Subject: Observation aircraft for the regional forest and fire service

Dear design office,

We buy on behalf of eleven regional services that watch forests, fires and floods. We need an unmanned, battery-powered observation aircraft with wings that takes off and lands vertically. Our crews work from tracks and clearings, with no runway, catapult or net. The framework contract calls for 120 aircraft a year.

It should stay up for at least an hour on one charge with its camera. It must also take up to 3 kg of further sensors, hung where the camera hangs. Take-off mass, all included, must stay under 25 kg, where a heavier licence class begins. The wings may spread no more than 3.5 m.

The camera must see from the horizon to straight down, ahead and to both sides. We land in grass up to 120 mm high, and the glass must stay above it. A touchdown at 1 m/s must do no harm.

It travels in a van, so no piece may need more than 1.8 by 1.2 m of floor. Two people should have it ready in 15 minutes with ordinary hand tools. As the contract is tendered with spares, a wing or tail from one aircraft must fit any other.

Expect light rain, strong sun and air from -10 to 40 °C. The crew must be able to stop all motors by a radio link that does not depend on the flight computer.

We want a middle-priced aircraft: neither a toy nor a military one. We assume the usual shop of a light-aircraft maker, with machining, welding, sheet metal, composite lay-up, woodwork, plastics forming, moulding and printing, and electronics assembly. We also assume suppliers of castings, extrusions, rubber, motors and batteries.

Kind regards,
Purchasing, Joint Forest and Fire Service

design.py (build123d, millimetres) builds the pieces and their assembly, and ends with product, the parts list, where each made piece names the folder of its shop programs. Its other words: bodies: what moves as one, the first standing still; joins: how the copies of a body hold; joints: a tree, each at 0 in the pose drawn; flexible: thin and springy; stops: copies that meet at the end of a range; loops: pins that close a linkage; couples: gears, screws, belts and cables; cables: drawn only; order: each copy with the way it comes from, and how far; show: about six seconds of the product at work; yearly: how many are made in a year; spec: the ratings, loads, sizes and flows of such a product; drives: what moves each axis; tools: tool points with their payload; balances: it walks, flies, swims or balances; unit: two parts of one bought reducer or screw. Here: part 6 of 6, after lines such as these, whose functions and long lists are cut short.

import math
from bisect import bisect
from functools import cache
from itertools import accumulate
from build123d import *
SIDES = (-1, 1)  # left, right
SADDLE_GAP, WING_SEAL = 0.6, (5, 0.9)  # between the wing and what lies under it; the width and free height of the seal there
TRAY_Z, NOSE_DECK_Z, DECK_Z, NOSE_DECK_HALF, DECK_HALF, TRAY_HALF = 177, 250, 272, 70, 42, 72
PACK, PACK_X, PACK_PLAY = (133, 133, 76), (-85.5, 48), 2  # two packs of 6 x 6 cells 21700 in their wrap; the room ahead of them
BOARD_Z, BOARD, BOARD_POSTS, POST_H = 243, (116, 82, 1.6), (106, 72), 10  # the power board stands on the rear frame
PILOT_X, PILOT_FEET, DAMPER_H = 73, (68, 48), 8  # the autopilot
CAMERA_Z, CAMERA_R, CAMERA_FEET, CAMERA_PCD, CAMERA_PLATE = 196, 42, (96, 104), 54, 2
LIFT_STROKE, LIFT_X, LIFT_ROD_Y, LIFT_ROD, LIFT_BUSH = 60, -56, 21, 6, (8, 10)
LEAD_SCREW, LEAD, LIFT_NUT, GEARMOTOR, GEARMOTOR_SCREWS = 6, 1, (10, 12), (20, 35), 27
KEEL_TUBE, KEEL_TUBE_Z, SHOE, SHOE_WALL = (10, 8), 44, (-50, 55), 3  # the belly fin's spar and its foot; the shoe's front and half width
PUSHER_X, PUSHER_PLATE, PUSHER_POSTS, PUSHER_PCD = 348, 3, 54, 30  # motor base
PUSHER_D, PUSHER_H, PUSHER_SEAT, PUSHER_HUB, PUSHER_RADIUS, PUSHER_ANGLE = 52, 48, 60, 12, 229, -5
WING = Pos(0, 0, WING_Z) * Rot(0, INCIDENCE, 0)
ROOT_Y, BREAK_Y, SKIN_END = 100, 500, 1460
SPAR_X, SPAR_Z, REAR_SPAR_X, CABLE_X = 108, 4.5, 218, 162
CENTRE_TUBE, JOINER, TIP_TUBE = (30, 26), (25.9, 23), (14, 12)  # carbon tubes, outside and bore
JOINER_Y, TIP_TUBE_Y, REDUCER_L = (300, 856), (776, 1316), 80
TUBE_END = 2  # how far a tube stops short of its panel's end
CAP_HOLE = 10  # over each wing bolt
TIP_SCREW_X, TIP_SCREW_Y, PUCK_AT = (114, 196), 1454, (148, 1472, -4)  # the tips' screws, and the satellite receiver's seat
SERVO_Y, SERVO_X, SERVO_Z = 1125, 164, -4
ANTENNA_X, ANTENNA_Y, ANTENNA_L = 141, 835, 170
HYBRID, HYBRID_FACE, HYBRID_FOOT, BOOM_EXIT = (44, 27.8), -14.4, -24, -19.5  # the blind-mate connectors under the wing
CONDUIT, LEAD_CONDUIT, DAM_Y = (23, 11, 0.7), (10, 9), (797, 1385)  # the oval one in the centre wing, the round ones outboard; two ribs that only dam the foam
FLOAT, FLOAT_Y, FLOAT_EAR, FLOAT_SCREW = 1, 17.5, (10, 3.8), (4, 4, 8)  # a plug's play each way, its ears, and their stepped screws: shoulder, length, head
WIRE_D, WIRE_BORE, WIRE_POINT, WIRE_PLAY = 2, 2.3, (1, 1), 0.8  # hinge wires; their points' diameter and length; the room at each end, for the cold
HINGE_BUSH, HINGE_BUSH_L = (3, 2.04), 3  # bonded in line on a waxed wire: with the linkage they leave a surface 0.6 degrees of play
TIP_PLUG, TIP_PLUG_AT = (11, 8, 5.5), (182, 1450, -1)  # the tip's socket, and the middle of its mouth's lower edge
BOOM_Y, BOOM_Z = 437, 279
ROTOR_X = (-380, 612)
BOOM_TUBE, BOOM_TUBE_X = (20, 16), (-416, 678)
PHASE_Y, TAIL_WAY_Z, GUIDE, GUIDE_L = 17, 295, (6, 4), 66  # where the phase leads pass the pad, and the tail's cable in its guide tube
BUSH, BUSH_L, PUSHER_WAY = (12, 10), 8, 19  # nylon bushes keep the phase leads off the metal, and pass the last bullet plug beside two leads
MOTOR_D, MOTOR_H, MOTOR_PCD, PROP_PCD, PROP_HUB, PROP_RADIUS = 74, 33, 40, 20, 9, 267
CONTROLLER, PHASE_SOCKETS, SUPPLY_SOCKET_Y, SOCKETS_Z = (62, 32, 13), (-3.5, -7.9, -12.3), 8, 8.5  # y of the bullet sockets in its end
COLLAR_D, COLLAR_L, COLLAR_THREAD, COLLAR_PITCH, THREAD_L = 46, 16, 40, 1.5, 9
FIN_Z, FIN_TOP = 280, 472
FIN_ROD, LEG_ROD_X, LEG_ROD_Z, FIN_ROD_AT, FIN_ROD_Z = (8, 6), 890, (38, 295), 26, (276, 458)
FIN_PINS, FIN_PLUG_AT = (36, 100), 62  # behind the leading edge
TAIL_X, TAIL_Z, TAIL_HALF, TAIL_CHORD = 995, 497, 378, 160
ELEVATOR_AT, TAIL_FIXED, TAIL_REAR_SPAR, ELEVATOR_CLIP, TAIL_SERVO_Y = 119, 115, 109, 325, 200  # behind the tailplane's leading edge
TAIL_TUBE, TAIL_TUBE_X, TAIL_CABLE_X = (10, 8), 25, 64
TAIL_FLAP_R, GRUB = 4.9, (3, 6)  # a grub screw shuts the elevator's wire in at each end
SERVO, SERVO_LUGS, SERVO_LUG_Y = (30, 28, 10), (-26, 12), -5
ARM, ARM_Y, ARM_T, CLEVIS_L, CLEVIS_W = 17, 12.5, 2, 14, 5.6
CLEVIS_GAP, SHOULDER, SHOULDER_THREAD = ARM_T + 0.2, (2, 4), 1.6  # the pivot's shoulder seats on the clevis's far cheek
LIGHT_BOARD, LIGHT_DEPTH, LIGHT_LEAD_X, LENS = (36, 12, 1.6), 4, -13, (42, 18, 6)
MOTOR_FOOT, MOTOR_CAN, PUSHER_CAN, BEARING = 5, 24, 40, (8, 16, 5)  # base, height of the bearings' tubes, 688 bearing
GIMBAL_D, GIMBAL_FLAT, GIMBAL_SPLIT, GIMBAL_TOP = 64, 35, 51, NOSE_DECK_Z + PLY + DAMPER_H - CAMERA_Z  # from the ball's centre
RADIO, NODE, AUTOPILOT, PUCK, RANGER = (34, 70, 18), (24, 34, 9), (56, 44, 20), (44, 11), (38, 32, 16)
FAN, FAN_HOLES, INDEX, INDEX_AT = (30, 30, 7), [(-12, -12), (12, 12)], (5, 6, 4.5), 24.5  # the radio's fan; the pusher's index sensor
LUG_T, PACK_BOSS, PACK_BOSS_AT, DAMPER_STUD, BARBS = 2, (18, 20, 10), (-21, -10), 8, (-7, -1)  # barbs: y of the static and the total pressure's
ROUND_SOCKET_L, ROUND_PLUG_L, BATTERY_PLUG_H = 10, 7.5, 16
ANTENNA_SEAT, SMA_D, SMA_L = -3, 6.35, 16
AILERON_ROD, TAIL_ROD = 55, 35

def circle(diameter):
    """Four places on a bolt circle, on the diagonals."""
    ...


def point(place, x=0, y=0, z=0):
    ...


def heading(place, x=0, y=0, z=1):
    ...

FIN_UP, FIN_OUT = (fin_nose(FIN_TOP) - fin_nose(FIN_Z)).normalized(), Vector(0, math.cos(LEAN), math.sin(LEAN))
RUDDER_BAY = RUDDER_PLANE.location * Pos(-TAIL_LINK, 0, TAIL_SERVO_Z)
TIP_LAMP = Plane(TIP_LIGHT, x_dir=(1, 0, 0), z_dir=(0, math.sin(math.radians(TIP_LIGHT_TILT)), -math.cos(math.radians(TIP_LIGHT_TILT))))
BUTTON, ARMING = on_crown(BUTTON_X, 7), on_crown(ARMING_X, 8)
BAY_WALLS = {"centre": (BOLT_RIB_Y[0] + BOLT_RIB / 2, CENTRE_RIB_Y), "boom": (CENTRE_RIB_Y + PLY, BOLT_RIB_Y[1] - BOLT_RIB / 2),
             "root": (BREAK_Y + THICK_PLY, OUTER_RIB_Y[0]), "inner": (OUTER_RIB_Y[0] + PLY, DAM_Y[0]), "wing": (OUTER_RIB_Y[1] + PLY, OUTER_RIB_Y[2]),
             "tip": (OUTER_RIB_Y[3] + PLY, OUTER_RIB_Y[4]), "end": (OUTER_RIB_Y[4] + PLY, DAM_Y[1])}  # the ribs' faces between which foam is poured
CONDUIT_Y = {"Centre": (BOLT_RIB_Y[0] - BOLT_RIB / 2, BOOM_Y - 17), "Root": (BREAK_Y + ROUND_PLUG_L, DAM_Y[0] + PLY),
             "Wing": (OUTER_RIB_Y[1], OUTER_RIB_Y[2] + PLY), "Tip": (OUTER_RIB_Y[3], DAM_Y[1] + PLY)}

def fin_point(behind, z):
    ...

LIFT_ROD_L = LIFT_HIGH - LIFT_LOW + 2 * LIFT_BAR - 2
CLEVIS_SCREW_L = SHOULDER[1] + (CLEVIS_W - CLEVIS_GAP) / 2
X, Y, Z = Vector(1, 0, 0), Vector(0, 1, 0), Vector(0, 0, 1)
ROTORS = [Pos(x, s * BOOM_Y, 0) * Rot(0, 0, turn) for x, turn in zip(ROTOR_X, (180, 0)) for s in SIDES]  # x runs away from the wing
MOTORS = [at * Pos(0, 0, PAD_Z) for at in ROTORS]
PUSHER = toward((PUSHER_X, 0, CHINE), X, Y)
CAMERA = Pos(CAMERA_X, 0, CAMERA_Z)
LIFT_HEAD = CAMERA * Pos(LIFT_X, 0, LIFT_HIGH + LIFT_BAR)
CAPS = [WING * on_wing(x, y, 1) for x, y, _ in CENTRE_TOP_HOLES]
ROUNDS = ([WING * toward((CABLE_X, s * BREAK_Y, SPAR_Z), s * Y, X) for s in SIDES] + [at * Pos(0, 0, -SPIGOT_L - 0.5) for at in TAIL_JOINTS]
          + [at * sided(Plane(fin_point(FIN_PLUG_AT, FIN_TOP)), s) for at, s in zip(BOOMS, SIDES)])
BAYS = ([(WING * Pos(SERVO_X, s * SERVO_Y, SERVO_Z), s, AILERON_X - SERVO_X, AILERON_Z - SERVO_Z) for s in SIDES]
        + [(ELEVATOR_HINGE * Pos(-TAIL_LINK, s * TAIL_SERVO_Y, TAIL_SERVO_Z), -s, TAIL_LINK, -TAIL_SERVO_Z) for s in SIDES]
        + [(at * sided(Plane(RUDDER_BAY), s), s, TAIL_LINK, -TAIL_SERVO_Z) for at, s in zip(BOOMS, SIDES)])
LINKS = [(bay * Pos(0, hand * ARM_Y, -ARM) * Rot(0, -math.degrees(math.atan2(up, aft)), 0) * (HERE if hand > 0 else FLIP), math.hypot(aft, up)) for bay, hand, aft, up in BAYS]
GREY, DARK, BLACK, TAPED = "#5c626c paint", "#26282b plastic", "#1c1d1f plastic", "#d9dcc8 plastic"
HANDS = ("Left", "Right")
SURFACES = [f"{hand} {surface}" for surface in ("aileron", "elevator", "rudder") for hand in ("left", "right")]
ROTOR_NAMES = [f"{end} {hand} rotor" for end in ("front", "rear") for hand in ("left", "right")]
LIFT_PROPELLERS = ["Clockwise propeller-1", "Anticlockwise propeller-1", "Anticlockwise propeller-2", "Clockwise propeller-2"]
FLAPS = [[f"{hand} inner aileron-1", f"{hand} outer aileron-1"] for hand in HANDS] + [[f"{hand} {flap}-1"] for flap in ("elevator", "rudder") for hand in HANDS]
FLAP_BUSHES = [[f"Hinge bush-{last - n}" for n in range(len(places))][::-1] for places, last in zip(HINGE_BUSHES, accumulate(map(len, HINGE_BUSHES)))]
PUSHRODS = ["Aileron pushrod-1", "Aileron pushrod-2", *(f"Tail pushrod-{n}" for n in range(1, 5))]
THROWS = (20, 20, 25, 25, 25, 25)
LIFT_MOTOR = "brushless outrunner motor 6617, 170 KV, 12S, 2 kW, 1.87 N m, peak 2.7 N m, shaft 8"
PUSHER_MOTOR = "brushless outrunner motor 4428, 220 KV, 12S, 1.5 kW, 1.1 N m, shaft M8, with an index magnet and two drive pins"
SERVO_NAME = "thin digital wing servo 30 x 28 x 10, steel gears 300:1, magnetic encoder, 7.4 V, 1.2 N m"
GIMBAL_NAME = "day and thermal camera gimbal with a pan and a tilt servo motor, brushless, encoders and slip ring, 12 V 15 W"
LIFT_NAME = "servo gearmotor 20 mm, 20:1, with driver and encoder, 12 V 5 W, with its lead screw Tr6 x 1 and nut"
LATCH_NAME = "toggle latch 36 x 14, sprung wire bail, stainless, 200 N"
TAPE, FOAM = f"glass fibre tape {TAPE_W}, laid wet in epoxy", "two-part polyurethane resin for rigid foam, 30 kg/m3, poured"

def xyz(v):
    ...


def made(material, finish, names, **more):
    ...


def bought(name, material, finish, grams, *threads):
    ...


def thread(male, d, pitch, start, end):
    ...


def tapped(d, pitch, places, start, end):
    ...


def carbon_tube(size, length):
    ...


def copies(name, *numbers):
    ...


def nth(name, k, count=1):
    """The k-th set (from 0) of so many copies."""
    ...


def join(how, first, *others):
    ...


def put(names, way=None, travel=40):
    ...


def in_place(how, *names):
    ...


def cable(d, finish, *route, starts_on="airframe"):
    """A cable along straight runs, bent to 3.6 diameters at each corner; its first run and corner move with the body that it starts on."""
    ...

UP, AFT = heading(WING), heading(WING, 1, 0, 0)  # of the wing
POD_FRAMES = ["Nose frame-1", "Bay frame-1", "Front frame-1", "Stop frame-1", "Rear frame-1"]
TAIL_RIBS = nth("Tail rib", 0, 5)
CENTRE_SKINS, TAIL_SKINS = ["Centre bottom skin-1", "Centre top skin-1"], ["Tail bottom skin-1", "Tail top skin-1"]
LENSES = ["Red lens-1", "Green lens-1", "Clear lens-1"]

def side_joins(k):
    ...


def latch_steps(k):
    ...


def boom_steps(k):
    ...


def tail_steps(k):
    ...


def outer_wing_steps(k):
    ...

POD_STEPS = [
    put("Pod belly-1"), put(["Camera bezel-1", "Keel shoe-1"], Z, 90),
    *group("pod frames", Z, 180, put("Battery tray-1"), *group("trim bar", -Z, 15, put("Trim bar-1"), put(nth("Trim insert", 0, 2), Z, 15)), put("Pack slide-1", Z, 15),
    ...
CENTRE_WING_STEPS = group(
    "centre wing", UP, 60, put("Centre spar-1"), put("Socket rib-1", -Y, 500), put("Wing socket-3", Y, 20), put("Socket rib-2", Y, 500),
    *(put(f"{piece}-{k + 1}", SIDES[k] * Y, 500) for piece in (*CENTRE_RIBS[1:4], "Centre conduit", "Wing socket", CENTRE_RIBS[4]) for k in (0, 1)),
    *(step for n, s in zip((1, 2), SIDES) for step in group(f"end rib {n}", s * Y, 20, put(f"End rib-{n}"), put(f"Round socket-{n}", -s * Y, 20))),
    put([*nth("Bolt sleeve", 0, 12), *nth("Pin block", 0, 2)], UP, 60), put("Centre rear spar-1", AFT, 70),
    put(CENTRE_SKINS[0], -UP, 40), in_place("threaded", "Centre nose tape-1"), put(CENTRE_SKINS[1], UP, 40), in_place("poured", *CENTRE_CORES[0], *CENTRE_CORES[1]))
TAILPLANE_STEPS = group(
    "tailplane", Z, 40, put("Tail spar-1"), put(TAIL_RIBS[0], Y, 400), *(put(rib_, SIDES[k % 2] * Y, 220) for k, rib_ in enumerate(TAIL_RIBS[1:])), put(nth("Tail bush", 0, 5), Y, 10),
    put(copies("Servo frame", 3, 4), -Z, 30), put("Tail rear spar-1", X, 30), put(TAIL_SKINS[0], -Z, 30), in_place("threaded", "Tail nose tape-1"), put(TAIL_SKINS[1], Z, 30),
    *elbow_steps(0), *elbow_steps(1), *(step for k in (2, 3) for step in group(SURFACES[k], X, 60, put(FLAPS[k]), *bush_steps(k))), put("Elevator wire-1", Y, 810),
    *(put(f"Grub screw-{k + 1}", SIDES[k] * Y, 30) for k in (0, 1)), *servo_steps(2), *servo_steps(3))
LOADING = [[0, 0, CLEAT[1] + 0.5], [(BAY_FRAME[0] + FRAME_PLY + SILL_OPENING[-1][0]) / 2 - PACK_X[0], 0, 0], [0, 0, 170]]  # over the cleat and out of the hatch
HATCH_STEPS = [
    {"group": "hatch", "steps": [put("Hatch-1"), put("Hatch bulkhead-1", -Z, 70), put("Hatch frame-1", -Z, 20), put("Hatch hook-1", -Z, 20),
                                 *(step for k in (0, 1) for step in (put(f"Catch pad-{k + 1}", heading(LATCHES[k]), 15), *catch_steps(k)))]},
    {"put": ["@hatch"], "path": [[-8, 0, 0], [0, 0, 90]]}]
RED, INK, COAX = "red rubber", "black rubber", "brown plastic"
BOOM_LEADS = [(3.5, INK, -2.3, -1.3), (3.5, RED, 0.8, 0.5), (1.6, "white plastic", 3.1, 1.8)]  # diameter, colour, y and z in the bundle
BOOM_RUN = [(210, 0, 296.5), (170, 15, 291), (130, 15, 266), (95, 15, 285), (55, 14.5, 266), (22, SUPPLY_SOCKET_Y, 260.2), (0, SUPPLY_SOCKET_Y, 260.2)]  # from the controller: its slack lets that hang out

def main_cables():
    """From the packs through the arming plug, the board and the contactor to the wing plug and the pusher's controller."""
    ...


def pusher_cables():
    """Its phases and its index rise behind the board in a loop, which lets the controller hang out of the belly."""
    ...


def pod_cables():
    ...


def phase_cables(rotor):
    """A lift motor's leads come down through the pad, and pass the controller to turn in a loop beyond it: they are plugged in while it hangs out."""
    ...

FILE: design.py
def side_cables(k):
    s, half, (_, _, over) = SIDES[k], HYBRID[1] / 2, BOOM_RUN[0]
    wing = lambda *points: [point(WING, x, s * y, z) for x, y, z in points]
    boom_ = lambda *points: [(x, s * BOOM_Y + y, z) for x, y, z in points]
    tail = lambda *points: [(p.X, s * (BOOM_Y + p.Y), p.Z) for p in map(Vector, points)]
    root, top, plug = BREAK_Y + ROUND_PLUG_L, fin_point(FIN_PLUG_AT, FIN_TOP), point(ROUNDS[2], z=ROUND_PLUG_L).X
    lamp, bend = (point(TIP_LAMP.location, LIGHT_LEAD_X, 0, -LIGHT_DEPTH - depth) for depth in (0, 11))
    (tip_x, tip_y, tip_z), servo = Vector(TIP_PLUG_AT) + Z * TIP_PLUG[2] / 2, Vector(SERVO_X - 13, SERVO_Y + SERVO[1] - 19, SERVO_Z + 2)
    leads = [cable(d, colour, *wing((CABLE_X + dx, half, SPAR_Z), (CABLE_X + dx, BOOM_Y - half, SPAR_Z))) for d, colour, dx in ((5, RED, -7.5), (5, INK, -2), (4, INK, 3), (3, COAX, 7.5))]
    for rotor, way, place in zip(ROTOR_X, SIDES, ROTORS[k::2]):
        start, end = point(WING, CABLE_X + way * (HYBRID[0] / 2 - 3), 0, BOOM_EXIT), rotor - way * CONTROLLER[0] / 2
        run = [start, start + 10 * way * X, *((end - back * way, way * y, z) for back, y, z in BOOM_RUN)]
        leads += [*(cable(d, colour, *boom_(*(Vector(p) + (0, way * y, z) for p in run))) for d, colour, y, z in BOOM_LEADS), *phase_cables(place)]
    if s > 0:
        leads += [cable(2, INK, *wing((tip_x - 2.5, tip_y + TIP_PLUG[1], 3), (tip_x - 2.5, PUCK_AT[1], 3), (PUCK_AT[0] + PUCK[0] / 2, PUCK_AT[1], 2)))]
    socket, elevator = point(ROUNDS[2], z=-ROUND_SOCKET_L).X, lambda dx, y: (TAIL_X + TAIL_CABLE_X + dx, y - BOOM_Y, TAIL_Z)
    return leads + [  # each servo's lead has a loop or a wave of slack, for its cover to hang out; the tip's lets that be drawn off by 90 mm
        cable(4, INK, *wing((CABLE_X, BOOM_Y + half, SPAR_Z), (CABLE_X, BREAK_Y - ROUND_SOCKET_L, SPAR_Z))),
        cable(2.5, COAX, *wing((CABLE_X - 1.6, root, 3.2), (CABLE_X - 1.6, 805, 3.2), (ANTENNA_X, 820, 11), (ANTENNA_X, ANTENNA_Y, 11), (ANTENNA_X, ANTENNA_Y, ANTENNA_SEAT + 2))),
        cable(2.5, INK, *wing((CABLE_X + 1.6, root, 3.2), (CABLE_X + 1.6, 1110, 3.2), (204, 1110, 4), (204, 1145, 4), servo + 11 * Y, servo)),
        cable(3, INK, *wing((CABLE_X, root, 6.6), (CABLE_X, 1400, 6.6), (115, 1400, 3), (115, 1424, 3), (tip_x, 1424, tip_z), (tip_x, tip_y - 6, tip_z))),
        cable(2, INK, *wing((tip_x + 2, tip_y + TIP_PLUG[1], 3), (tip_x + 2, 1490, 4), (lamp.X + 14, 1498, bend.Z), bend, lamp)),
        cable(3.5, INK, *boom_((start.X, -6.1, over), (400, -6.1, over), (500, 0, TAIL_WAY_Z), (socket - 14.5, 0, TAIL_WAY_Z), (socket, 0, BOOM_Z + 1.5))),
        cable(3, INK, *tail((plug, 2, BOOM_Z), (740, 6, BOOM_Z), (840, 6, BOOM_Z), (870, 9.5, BOOM_Z), (930, 9.5, BOOM_Z), (960, 0, BOOM_Z), fin_point(70, 305),
                            fin_point(66, 345) + FIN_OUT * 4.6, fin_point(66, 438) + FIN_OUT * 4.6, top - 24 * Z, top - ROUND_SOCKET_L * Z)),
        cable(2.5, INK, *tail((plug, -2, BOOM_Z), (740, -6, BOOM_Z), (840, -6, BOOM_Z), (870, -9.5, BOOM_Z), (928, -9.5, BOOM_Z), (944, -1, BOOM_Z + 2), fin_point(58, 305),
                              fin_point(36, 332), point(RUDDER_BAY, -13, 36, 2.4), point(RUDDER_BAY, -13, 9, 2.2))),
        cable(2.5, INK, *tail(top + ROUND_PLUG_L * Z, top + (0, -3.5, 14), top + (3, -14.5, 22.5), elevator(0, TAIL_HALF - 8), elevator(0, 335), elevator(-26, 312),
                              elevator(26, 272), elevator(-2, 248), elevator(-2.5, TAIL_SERVO_Y + 19)))]


product = {
    "name": "Twin-boom VTOL observation drone",
    "yearly": 120,
    "pieces": {
        **made("PC-ABS", GREY, "Pod belly, Pod back, Hatch, Centre top skin, Centre bottom skin, Left top skin, Right top skin, Left bottom skin, Right bottom skin, "
               "Front arm top, Front arm bottom, Rear arm top, Rear arm bottom, Tail top skin, Tail bottom skin"),
        **made("PC-ABS", DARK, "Centre rear spar, Outer rear spar, Tail rear spar"),
        **made("PA12", GREY, "Cowl, Belly fin, Probe socket, Latch pad, Catch pad, Antenna plate, Left inner aileron, Right inner aileron, Left outer aileron, Right outer aileron, "
               "Left tip, Right tip, Left saddle, Right saddle, Leg, Left fin, Right fin, Left rudder, Right rudder, Left elbow, Right elbow, Left elevator, Right elevator"),
        **made("PA12", DARK, "Hatch hook, Plug bridge, Firewall, Keel shoe, Camera bezel, Lift frame, Camera carriage, Rangefinder bezel, Strobe holder, Pod bolt rib, "
               "Inner bolt rib, Outer bolt rib, Pin block, Spar reducer, Antenna block, Servo frame, Left servo cover, Right servo cover, Sink frame, Pad core, Pack slide, Trim bar"),
        **made("rubber", "#5c626c rubber", "Foot, Belly foot"),
        **made("plywood", "plywood", "Hatch frame, Hatch bulkhead, Hook plate, Nose frame, Bay frame, Front frame, Stop frame, Rear frame, Battery tray, "
               "Autopilot deck, Nose deck, Socket rib, Centre rib, End rib, Root rib, Inner rib, Antenna rib, Servo rib, Hinge rib, Tip rib, Aileron rib, "
               "Inner dam, End dam, Tail rib"),
        **made("foam", "black foam", "Hatch gasket, Pack pad"),
        **made("aluminium 6061-T6", "aluminium", "Camera plate, Pusher plate, Wing rail, Rail hanger, Bolt sleeve, Tail spigot, Foot plate, Belly foot plate"),
        **made("aluminium 6061-T6", "aluminium", "Tail socket", threads=[thread(True, COLLAR_THREAD, COLLAR_PITCH, (0, 0, 0), (0, 0, -THREAD_L))]),
        **made("aluminium 6061-T6", "grey anodised aluminium", "Tail collar", threads=[thread(False, COLLAR_THREAD, COLLAR_PITCH, (0, 0, 1 - THREAD_L), (0, 0, -1))]),
        **made("aluminium 6061-T6", "grey anodised aluminium", "Motor pad"),
        **made("aluminium 6061-T6", "black anodised aluminium", "Heat sink"),
        **made("stainless steel 304", "stainless steel", "Incidence pin, Aileron wire, Elevator wire, Rudder wire"),
        **made("FR4", "green", "Power board, Light board"),
        **{f"{colour} lens": {"folder": "lens", "material": "resin", "finish": finish} for colour, finish in (("Red", "clear red"), ("Green", "clear green"), ("Clear", "clear"))},
        "Lift motor base": bought(LIFT_MOTOR, "aluminium", BLACK, 49, *tapped(4, 0.7, circle(MOTOR_PCD), 0, MOTOR_FOOT)),
        "Lift motor stator": bought(LIFT_MOTOR, "electrical steel", "steel", 130),
        "Lift motor winding": bought(LIFT_MOTOR, "copper", "copper", 91),
        "Lift motor bearing": bought(LIFT_MOTOR, "bearing steel", "steel", 4),
        "Lift motor bell": bought(LIFT_MOTOR, "aluminium", BLACK, 132, *tapped(3, 0.5, [(s * PROP_PCD / 2, 0) for s in SIDES], MOTOR_H, MOTOR_H - 6.5)),
        "Pusher motor base": bought(PUSHER_MOTOR, "aluminium", BLACK, 32, *tapped(4, 0.7, circle(PUSHER_PCD), 0, MOTOR_FOOT)),
        "Pusher motor stator": bought(PUSHER_MOTOR, "electrical steel", "steel", 120),
        "Pusher motor winding": bought(PUSHER_MOTOR, "copper", "copper", 75),
        "Pusher motor bearing": bought(PUSHER_MOTOR, "bearing steel", "steel", 4),
        "Pusher motor bell": bought(PUSHER_MOTOR, "aluminium", BLACK, 135, thread(True, 8, 1.25, (0, 0, PUSHER_SEAT + PUSHER_HUB - 2), (0, 0, PUSHER_SEAT + 2 * PUSHER_HUB))),
        "Clockwise propeller": bought("carbon propeller 21 x 7, clockwise", "carbon fibre", BLACK, 42),
        "Anticlockwise propeller": bought("carbon propeller 21 x 7, anticlockwise", "carbon fibre", BLACK, 42),
        "Pusher propeller": bought("carbon pusher propeller 18 x 10, two pin holes 16 apart", "carbon fibre", BLACK, 45),
        "Propeller clamp": bought("propeller clamp plate 27, holes 20 apart", "aluminium", BLACK, 3),
        "Spinner nut": bought("spinner nut M8", "aluminium", BLACK, 13, *tapped(8, 1.25, [(0, 0)], 0, PUSHER_HUB + 2)),
        "Motor controller": bought("brushless speed controller 12S, 60 A, plug-in leads, set current limit, brake, parks the propeller by an index input", "aluminium", BLACK, 50),
        "Index sensor": bought("Hall index sensor, 5 V 5 mA", "ABS", BLACK, 1),
        "Drive contactor": bought("solid-state DC contactor 60 V 200 A, normally open, with precharge, control 12 V 20 mA", "aluminium", BLACK, 70),
        "Stop receiver": bought("independent radio stop receiver with aerial, 12 to 60 V 0.5 W, output 12 V, input for a stop button", "ABS", BLACK, 10),
        "Servo case": bought(SERVO_NAME, "aluminium", BLACK, 22),
        "Servo output": bought(SERVO_NAME, "aluminium", "aluminium", 2),
        "Clevis": bought("clevis M2.5", "aluminium", "aluminium", 0.8, thread(False, 2.5, 0.45, (CLEVIS_L, 0, 0), (5.5, 0, 0)),
                         thread(False, SHOULDER_THREAD, 0.35, (0, -CLEVIS_GAP / 2, 0), (0, -CLEVIS_W / 2, 0))),
        "Clevis screw": bought("shoulder screw 2 x 4, M1.6, with a locking patch", "stainless steel 304", "stainless steel", 0.3,
                               thread(True, SHOULDER_THREAD, 0.35, (0, 0, -SHOULDER[1]), (0, 0, -CLEVIS_SCREW_L))),
        "Aileron pushrod": {"bought": f"ROD M2.5x{AILERON_ROD}"},
        "Tail pushrod": {"bought": f"ROD M2.5x{TAIL_ROD}"},
        "Gimbal base": bought(GIMBAL_NAME, "aluminium", DARK, 170, *tapped(3, 0.5, circle(CAMERA_PCD), GIMBAL_TOP, GIMBAL_TOP - 6)),
        "Gimbal yoke": bought(GIMBAL_NAME, "aluminium", DARK, 190),
        "Camera ball": bought(GIMBAL_NAME, "aluminium", DARK, 560),
        "Camera window": bought(GIMBAL_NAME, "glass", "clear", 4),
        "Lift gearmotor": bought(LIFT_NAME, "steel", "steel", 45),
        "Lead screw": bought(LIFT_NAME, "stainless steel 304", "stainless steel", 25),
        "Lead nut": bought(LIFT_NAME, "acetal (POM)", BLACK, 1.2),
        "Guide rod": bought(f"hard-anodised aluminium shaft {LIFT_ROD} h8, {LIFT_ROD_L} long", "aluminium", "grey anodised aluminium", 10),
        "Guide bush": bought(f"nylon plain bush {LIFT_ROD} x {LIFT_BUSH[0]} x {LIFT_BUSH[1]}", "PA6", BLACK, 0.3),
        "Autopilot": bought("autopilot with duplicate inertial sensors and barometer, two supply inputs, 5 to 8 V 3 W", "aluminium", DARK, 75),
        "Radio": bought("command and video radio, two aerial ports, three payload ports, 12 V 12 W", "aluminium", "aluminium", 85,
                        *tapped(3, 0.5, FAN_HOLES, RADIO[2], RADIO[2] - 7)),
        "Radio fan": bought("fan 30 x 30 x 7, 12 V 1 W", "PBT", BLACK, 6),
        "Airspeed sensor": bought("airspeed sensor with CAN hub, 5 V 0.3 W", "ABS", BLACK, 12),
        "Satellite receiver": bought("satellite receiver with compass, 5 V 0.5 W", "ABS", BLACK, 30),
        "Rangefinder": bought("laser rangefinder 50 m, 5 V 0.7 W", "ABS", BLACK, 22),
        "Airspeed probe": bought("pitot-static tube 7 x 187", "carbon fibre", BLACK, 11),
        "Battery pack": bought("lithium-ion pack 6S6P 21.6 V 27 Ah, 200 A burst, with fuse, protection, thermistor and pull loop", "lithium-ion cells", "#24467a plastic", 2600),
        "Battery strap": {**bought("hook and loop strap 20 x 480", "webbing", "black fabric", 9), "flexible": True},
        "Battery socket": bought("anti-spark panel socket, 2 poles, 120 A, 250 A burst", "PA6", BLACK, 9),
        "Battery plug": bought("anti-spark plug, 2 poles, 120 A, 250 A burst", "PA6", "yellow plastic", 9),
        "Arming plug": bought("anti-spark arming plug with an eye, 120 A, 250 A burst", "PA6", BLACK, 10),
        "Safety button": bought("lit latching safety push button 10 mm, 2 poles, 12 V", "PC", DARK, 3),
        "Wing socket": bought("blind-mate socket, 2 power poles 160 A, 200 A burst, 2 coax and 20 signal poles", "PA6", BLACK, 26),
        "Wing plug": bought("floating blind-mate plug, 2 power poles 160 A, 200 A burst, 2 coax and 20 signal poles", "PA6", BLACK, 22),
        "Boom plug": bought("floating blind-mate plug, right-angled, 2 power poles 160 A and 20 signal poles", "PA6", BLACK, 22),
        "Round socket": bought("keyed round socket 10 mm, flanged, floating contacts, 8 poles of 3 A and a coax", "PA6", BLACK, 2),
        "Round plug": bought("keyed round plug 10 mm, flanged, 8 poles of 3 A and a coax", "PA6", BLACK, 2),
        "Fin socket": bought("keyed round socket 10 mm, floating contacts, 4 poles of 3 A", "PA6", BLACK, 2),
        "Fin plug": bought("keyed round plug 10 mm, 4 poles of 3 A", "PA6", BLACK, 2),
        "Tip socket": bought("keyed wire-to-wire socket, 6 poles of 2 A", "PA6", BLACK, 0.5),
        "Tip plug": bought("keyed wire-to-wire plug, 6 poles of 2 A", "PA6", BLACK, 0.5),
        "Float screw": bought("low-head shoulder screw 4 x 4, M3, with a locking patch", "stainless steel 304", "stainless steel", 1.3,
                              thread(True, 3, 0.5, (0, 0, -FLOAT_SCREW[1]), (0, 0, -FLOAT_SCREW[1] - 5))),
        **{f"{name} bush": bought(f"brass plain bush {WIRE_D} x {HINGE_BUSH[0]} x {length}", "brass", "brass", round(length / 30, 2))
           for name, length in (*((name, HINGE_BUSH_L) for name in ("Hinge", "Wing", "Tail", "Fin")), ("Horn", ARM_T))},
        "Antenna socket": bought("SMA bulkhead socket", "brass", "brass", 4, thread(True, SMA_D, 0.706, (0, 0, 6 - SMA_L), (0, 0, -SMA_L))),
        "Antenna": bought("whip antenna 170, SMA", "TPU", BLACK, 14, *tapped(SMA_D, 0.706, [(0, 0)], 0, 5)),
        "Centre spar": carbon_tube(CENTRE_TUBE, 2 * (BREAK_Y - TUBE_END)),
        "Wing joiner": carbon_tube(JOINER, JOINER_Y[1] - JOINER_Y[0]),
        "Tip spar": carbon_tube(TIP_TUBE, TIP_TUBE_Y[1] - TIP_TUBE_Y[0]),
        "Boom tube": carbon_tube(BOOM_TUBE, BOOM_TUBE_X[1] - BOOM_TUBE_X[0]),
        "Keel spar": carbon_tube(KEEL_TUBE, TRAY_Z - 1 - KEEL_TUBE_Z),
        **{f"{hand} {part} tape": bought(TAPE, "glass fibre", TAPED, grams) for hand in HANDS for part, grams in (("pod", 13), ("nose", 22), ("front", 7), ("rear", 7))},
        **{f"{part} nose tape": bought(TAPE, "glass fibre", TAPED, grams) for part, grams in (("Centre", 24), ("Tail", 14))},
        **{f"{hand} {bay} core": bought(FOAM, "foam", "#e6d9a8 foam", grams) for hand in HANDS for bay, grams in zip(BAY_WALLS, (33, 27, 24, 14, 27, 14, 6))},
        **{f"{name} conduit": bought(f"{size}, {end - start:.0f} long", "PVC", "white plastic", round((end - start) * grams / 1000, 1)) for name, (start, end) in CONDUIT_Y.items()
           for size, grams in [(f"oval PVC conduit {CONDUIT[0]} x {CONDUIT[1]}", 55) if name == "Centre" else (f"PVC tube {LEAD_CONDUIT[0]} x {LEAD_CONDUIT[1]}", 21)]},
        "Wing seal": bought(f"self-adhesive EPDM foam tape {WING_SEAL[0]} x {WING_SEAL[1]}", "foam", "black foam", 1),
        "Bolt cap": bought(f"EPDM blanking cap for a {CAP_HOLE} hole", "rubber", "#5c626c rubber", 0.2),
        "Cable guide": bought(f"nylon tube {GUIDE[0]} x {GUIDE[1]}, {GUIDE_L} long", "PA6", BLACK, 1.2),
        "Lead bush": bought(f"nylon spacer sleeve {BUSH[0]} x {BUSH[1]}, {BUSH_L} long", "PA6", BLACK, 0.3),
        "Tail spar": carbon_tube(TAIL_TUBE, 2 * (TAIL_HALF - TUBE_END)),
        "Leg spar": carbon_tube(FIN_ROD, LEG_ROD_Z[1] - LEG_ROD_Z[0]),
        "Fin spar": carbon_tube(FIN_ROD, round((FIN_ROD_Z[1] - FIN_ROD_Z[0]) / FIN_UP.Z)),

        **{f"Latch {part}": bought(LATCH_NAME, "stainless steel 304", "stainless steel", grams) for part, grams in (("base", 4), ("lever", 3), ("bail", 0.6))},
        "Latch catch": bought("catch plate 11 x 15 for a wire bail", "stainless steel 304", "stainless steel", 1.5),
        "Damper": bought("rubber buffer mount 8 x 8 M3, stud and tapped hole", "rubber", "black rubber", 1.5, thread(True, 3, 0.5, (0, 0, 0), (0, 0, -DAMPER_STUD)),
                         *tapped(3, 0.5, [(0, 0)], DAMPER_H, DAMPER_H - 4)),
        "Gel mount": bought("silicone gel mount 8 x 8 M3, 0.7 N/mm, stud and tapped hole", "silicone", "#3a6ea5 rubber", 1.2, thread(True, 3, 0.5, (0, 0, 0), (0, 0, -DAMPER_STUD)),
                            *tapped(3, 0.5, [(0, 0)], DAMPER_H, DAMPER_H - 4)),
        "Grub screw": bought(f"set screw M{GRUB[0]} x {GRUB[1]}, hexagon socket", "stainless steel 304", "stainless steel", 0.3, thread(True, GRUB[0], -0.5, (0, 0, 0), (0, 0, -GRUB[1]))),
        "Standoff": bought("brass board spacer M3 x 10, tapped through", "brass", "brass", 1.8, *tapped(3, 0.5, [(0, 0)], 0, POST_H / 2), *tapped(3, 0.5, [(0, 0)], POST_H, POST_H / 2)),
        # Screws that go into metal have a locking patch, which their standards' names leave out
        **{name: {"bought": size} for name, size in (
            ("Lock nut", "ISO10511 M3"), ("Damper screw", "ISO7380 M3x5"), ("Radio screw", "ISO7380 M3x10"), ("Gimbal screw", "ISO7380 M3x8"), ("Tray screw", "ISO7380 M5x16"),
            ("Board screw", "ISO7380 M3x6"), ("Bridge screw", "ISO7380 M3x10"), ("Sink insert", "INSERT M3x6"), ("Sink screw", "ISO7380 M3x8"), ("Lift motor screw", "ISO4762 M4x8"),
            ("Propeller screw", "ISO4762 M3x16"), ("Pusher motor screw", "ISO4762 M4x8"), ("Plate insert", "INSERT M4x8"), ("Plate screw", "ISO4762 M4x10"),
            ("Cowl insert", "INSERT M3x6"), ("Cowl screw", "ISO4762 M3x8"), ("Foot insert", "INSERT M3x6"), ("Foot screw", "ISO4762 M3x8"), ("Saddle insert", "INSERT M5x8"),
            ("Wing bolt", "ISO4762 M5x35"), ("Lock screw", "ISO4762 M4x12"), ("Servo screw", "TAPPING 2.2x6.5"), ("Cover screw", "TAPPING 2.2x6.5"), ("Pushrod nut", "ISO4032 M2.5"),
            ("Latch screw", "TAPPING 2.2x6"), ("Catch screw", "TAPPING 2.2x6"), ("Collar ring", "ORING 32x1.5"), ("Key pin", "ISO2338 5x36"), ("Tailplane dowel", "ISO2338 4x16"),
            ("Neck pin", "ISO2338 4x35"), ("Boom pin", "ISO2338 3x24"), ("Tip screw", "TAPPING 2.2x6.5"), ("Gearmotor screw", "TAPPING 2.2x6.5"), ("Fan screw", "ISO7380 M3x12"),
            ("Lift frame screw", "ISO7380 M3x14"), ("Lift frame nut", "ISO10511 M3"), ("Mount screw", "ISO7380 M3x6"), ("Mount nut", "ISO10511 M3"),
            ("Trim insert", "INSERT M5x8"), ("Standoff screw", "ISO7380 M3x8"), ("Contactor screw", "ISO7380 M3x12"), ("Contactor nut", "ISO10511 M3"),
            ("Float insert", "INSERT M3x6"), ("Wing dowel", "ISO2338 4x36"))},
    },
    "bodies": {
        "airframe": ["Pod belly-1"],
        **{name: [f"Lift motor bell-{k + 1}", LIFT_PROPELLERS[k], f"Propeller clamp-{k + 1}", *nth("Propeller screw", k, 2)] for k, name in enumerate(ROTOR_NAMES)},
        "pusher": ["Pusher motor bell-1", "Pusher propeller-1", "Spinner nut-1"],
        **{name: [*FLAPS[k], *FLAP_BUSHES[k], f"Horn bush-{k + 1}"] for k, name in enumerate(SURFACES)},
        **{f"{name} arm": [f"Servo output-{k + 1}"] for k, name in enumerate(SURFACES)},
        **{f"{name} pushrod": [PUSHRODS[k], *nth("Pushrod nut", k, 2), *nth("Clevis", k, 2), *nth("Clevis screw", k, 2)] for k, name in enumerate(SURFACES)},
        "lift screw": ["Lead screw-1"],
        "camera carriage": ["Camera carriage-1", "Lead nut-1", *nth("Guide bush", 0, 4), "Gimbal base-1", *nth("Gimbal screw", 0, 4)],
        "camera yoke": ["Gimbal yoke-1"],
        "camera ball": ["Camera ball-1", "Camera window-1"],
    },
    "joins": [
        *side_joins(0), *side_joins(1),
        *(j for frame in POD_FRAMES for j in join("glue", frame, "Pod belly-1", "Pod back-1")),
        *join("glue", "Battery tray-1", *POD_FRAMES[1:], "Belly fin-1", "Trim bar-1"), *join("glue", "Nose deck-1", *POD_FRAMES[:2], "Airspeed sensor-1"),
        *join("glue", "Autopilot deck-1", *POD_FRAMES[2:4], *nth("Pack pad", 0, 2)), *join("tie", "Battery strap-1", "Battery pack-1", "Pack slide-1"),
        *join("press", "Trim bar-1", *nth("Trim insert", 0, 2)), *join("glue", "Rear frame-1", "Stop receiver-1"), *join("press", "Plug bridge-1", *nth("Float insert", 2, 2)),
        *join("glue", "Pod belly-1", "Pod back-1", "Firewall-1", "Belly fin-1", "Camera bezel-1", "Rangefinder bezel-1", "Strobe holder-1", "Sink frame-5", "Probe socket-1"),
        *join("glue", "Pod back-1", "Firewall-1", "Hatch gasket-1", "Wing seal-1", "Hook plate-1", "Safety button-1", "Battery socket-3"), *join("press", "Battery socket-3", "Arming plug-1"),
        *join("glue", "Keel shoe-1", "Pod belly-1", "Battery tray-1", "Front frame-1", "Belly fin-1"),
        *join("glue", "Belly fin-1", "Keel spar-1"), *join("glue", "Pusher plate-1", "Lead bush-5", "Index sensor-1"),
        *join("glue", "Lift frame-1", *nth("Guide rod", 0, 2)), *join("glue", "Camera carriage-1", *nth("Guide bush", 0, 4)),
        *join("glue", "Hatch frame-1", "Hatch-1", "Hatch bulkhead-1", "Hatch hook-1"), *join("glue", "Hatch-1", "Hatch bulkhead-1"),
        *join("glue", "Strobe holder-1", "Light board-3", LENSES[2]), *join("glue", "Rangefinder bezel-1", "Rangefinder-1"), *join("glue", "Probe socket-1", "Airspeed probe-1"),
        *join("glue", "Right tip-1", "Satellite receiver-1"), *join("glue", "Plug bridge-1", *nth("Pack pad", 1, 2)), *join("glue", *CENTRE_SKINS),
        *join("glue", "Centre nose tape-1", *CENTRE_SKINS), *join("press", CENTRE_SKINS[1], *nth("Bolt cap", 0, len(CAPS))),
        *(j for k, rib_ in enumerate(TAIL_RIBS) for j in join("glue", rib_, f"Tail bush-{k + 1}", "Tail rear spar-1", *TAIL_SKINS)), *join("glue", *TAIL_SKINS),
        *join("glue", "Tail spar-1", TAIL_RIBS[0]), *join("glue", "Tail nose tape-1", *TAIL_SKINS),
        *(j for k in range(5) for j in (*join("glue", f"Heat sink-{k + 1}", f"Motor controller-{k + 1}"), *join("press", f"Sink frame-{k + 1}", *nth("Sink insert", k, 2)))),
        *join("press", "Firewall-1", *nth("Plate insert", 0, 4), *nth("Cowl insert", 0, 4)), *join("press", "Belly fin-1", *nth("Foot insert", 1, 2)),
        *join("overmould", "Belly foot-1", "Belly foot plate-1"),
    ],
    "joints": [
        *({"name": name, "type": "hinge", "on": "airframe", "moves": name, "at": xyz(point(at)), "axis": xyz(Z)} for name, at in zip(ROTOR_NAMES, MOTORS)),
        {"name": "pusher", "type": "hinge", "on": "airframe", "moves": "pusher", "at": xyz(point(PUSHER)), "axis": xyz(X)},
        *(joint for name, (bay, hand, aft, up), throw in zip(SURFACES, BAYS, THROWS) for axis in [xyz(heading(bay, 0, 1, 0))] for joint in (
            {"name": name, "type": "hinge", "on": "airframe", "moves": name, "at": xyz(point(bay, aft, hand * ARM_Y, up)), "axis": axis, "range": [-throw, throw]},
            {"name": f"{name} arm", "type": "hinge", "on": "airframe", "moves": f"{name} arm", "at": xyz(point(bay, 0, hand * ARM_Y, 0)), "axis": axis},
            {"name": f"{name} pushrod", "type": "hinge", "on": f"{name} arm", "moves": f"{name} pushrod", "at": xyz(point(bay, 0, hand * ARM_Y, -ARM)), "axis": axis})),
        {"name": "camera lift", "type": "slide", "on": "airframe", "moves": "camera carriage", "at": xyz(point(CAMERA, LIFT_X, 0, GIMBAL_TOP)), "axis": xyz(-Z), "range": [0, LIFT_STROKE]},
        {"name": "lift screw", "type": "hinge", "on": "airframe", "moves": "lift screw", "at": xyz(point(LIFT_HEAD)), "axis": xyz(Z)},
        {"name": "camera pan", "type": "hinge", "on": "camera carriage", "moves": "camera yoke", "at": xyz(point(CAMERA, z=GIMBAL_SPLIT)), "axis": xyz(Z)},
        {"name": "camera tilt", "type": "hinge", "on": "camera yoke", "moves": "camera ball", "at": xyz(point(CAMERA)), "axis": xyz(Y), "range": [0, 110]},
    ],
    "stops": [{"joint": "camera lift", "at": at, "between": ["Camera carriage-1", "Lift frame-1"]} for at in (0, LIFT_STROKE)],
    "couples": [{"follows": "lift screw", "drive": "camera lift", "ratio": 360 / LEAD, "between": ["Lead screw-1", "Lead nut-1"], "unit": True}],
    "loops": [{"between": [f"{name} pushrod", name], "at": xyz(point(link, length)), "axis": xyz(heading(link, 0, 1, 0))} for name, (link, length) in zip(SURFACES, LINKS)],
    "drives": [
        *({"joint": name, "by": [f"Lift motor base-{k + 1}", f"Lift motor bell-{k + 1}"], "rated": 1.87, "peak": 2.7, "speed": 6300 * 6} for k, name in enumerate(ROTOR_NAMES)),
        {"joint": "pusher", "by": ["Pusher motor base-1", "Pusher motor bell-1"], "rated": 1.1, "peak": 1.5, "speed": 8000 * 6},
        # Each servo turns its arm, and the surface follows 1:1 through the pushrod: its drive is listed on the surface's hinge
        *({"joint": name, "by": [f"Servo case-{k + 1}", f"Servo output-{k + 1}"], "rated": 0.5, "peak": 1.2, "speed": 400} for k, name in enumerate(SURFACES)),
        {"joint": "camera lift", "by": ["Lift gearmotor-1", "Lead screw-1"], "rated": 80, "peak": 160, "speed": 10},
        {"joint": "camera pan", "by": ["Gimbal base-1", "Gimbal yoke-1"], "rated": 0.15, "peak": 0.2, "speed": 120},
        {"joint": "camera tilt", "by": ["Gimbal yoke-1", "Camera ball-1"], "rated": 0.1, "peak": 0.15, "speed": 120},
    ],
    "tools": [{"on": "Camera carriage-1", "at": xyz(point(CAMERA)), "payload_kg": 3}],
    "balances": True,
    # Main rail: two 6S packs in series through the anti-spark plugs and the arming plug, 43 V, 67 A in hover and 85 A with 3 kg more; the lift controllers' limits of 48 A add up to 192 A,
    #   and the autopilot then stops the pusher, to stay under the packs' 200. 8 AWG to the power board's 250 A terminals, through its shunts, by which the autopilot counts the charge, and through the 200 A contactor.
    #   a 14 AWG pair with its throttle wire along the boom to a 60 A controller, three 16 AWG phases with bullet plugs up through the pad.
    #   Pusher, limited to 35 A: a 14 AWG pair from the contactor and the board to the 60 A controller in the belly, three phases through the firewall; a throttle wire from the autopilot.
    #   Its index sensor is wired to that controller, which parks the pinned blades level before each landing; upright they clear the ground by 7 mm only, so it runs in flight alone.
    # Five converters on the power board, each behind its own fuse:
    # 7.4 V, 5 A, three times: the ailerons, the left tail, the right tail; two servos each, 1.7 A at peak, with their own drivers and encoders; 18 AWG to the wing plug,
    #   then 20 AWG by the round plugs at the wing roots, tail joints and fin tops.
    # 12 V, 5 A: the radio by the payload lead, and from its ports the gimbal (its own drivers, encoders and slip ring), the camera's lift (its own driver and encoder)
    #   and the fan, 2.6 A in all; the tip lights with the servos' harness, by the tip plugs; the strobe by its own lead, switched by the autopilot.
    # 5 V, 5 A: the autopilot, with the current's and the voltage's readings and a 7.4 V rail as its second supply; over CAN it feeds the airspeed sensor, the rangefinder
    #   and, through the wing, the satellite receiver and compass in the right tip.
    # Stop: the contactor feeds all five controllers. The stop receiver, on its own fuse and its own radio link, closes it only while the safety button is in, and opens it
    #   on the crew's stop transmitter, whatever the autopilot does; in flight a lost link changes nothing. The button's second pole releases the autopilot's outputs.
    #   The arming plug is the series link: with the rotors at rest it is pulled, and every rail is dead.
    # No two plugs of the power board are alike: stop receiver JST PH 2, payload XH 2, strobe XH 3, autopilot XH 7, servos VH 6.
    # Two coaxial leads join the radio to the antennas, and two hoses, total and static, join the probe to its sensor.
    "cables": [*main_cables(), *pusher_cables(), *pod_cables(), *side_cables(0), *side_cables(1)],
    "order": [
        *POD_STEPS, *CENTRE_WING_STEPS, put(nth("Wing bolt", 0, 4), UP, 60), *boom_steps(0), *boom_steps(1), put(copies("Wing bolt", *range(5, 13)), UP, 60),
        *tail_steps(0), *tail_steps(1), *TAILPLANE_STEPS, *latch_steps(2), *latch_steps(3), *outer_wing_steps(0), *outer_wing_steps(1), put(nth("Lock screw", 0, 2), UP, 40),
        put(nth("Bolt cap", 0, len(CAPS)), UP, 20), {"put": ["Battery pack-2"], "path": [[PACK_X[0] - PACK_X[1], 0, 0], *LOADING]}, {"put": ["Battery pack-1"], "path": LOADING},
        in_place("threaded", "Battery strap-1"), put(nth("Battery plug", 0, 2), Z, 30), *HATCH_STEPS, *latch_steps(0), *latch_steps(1),
        put(LIFT_PROPELLERS, Z, 30), put(nth("Propeller clamp", 0, 4), Z, 20), put(nth("Propeller screw", 0, 8), Z, 30), put("Pusher propeller-1", X, 40), put("Spinner nut-1", X, 30),
        put("Arming plug-1", heading(ARMING), 20),
    ],
    "show": [
        {"light": True, "seconds": 0.4},
        {"move": dict(zip(SURFACES, (20, -20, 25, 25, 25, 25))), "seconds": 0.6},
        {"move": dict(zip(SURFACES, (-20, 20, -25, -25, -25, -25))), "seconds": 0.8},
        {"move": {**dict.fromkeys(SURFACES, 0), **dict(zip(ROTOR_NAMES, (-1440, 1440, 1440, -1440)))}, "seconds": 1.4, "steady": True},
        {"move": {**dict(zip(ROTOR_NAMES, (-2520, 2520, 2520, -2520))), "pusher": 1080, "camera lift": LIFT_STROKE}, "seconds": 1.2, "steady": True},
        {"move": {"pusher": 2880, "camera pan": 180, "camera tilt": 80}, "seconds": 1.6, "steady": True},
    ],
    # It draws 3.7 kW in hover with the rated payload; 2.9 kW without it, and 1.5 kW more for the seconds of the transition
    "spec": {"size": [1830, 3060, 505], "grams": 19300, "volts": 44, "watts": 3700},
}
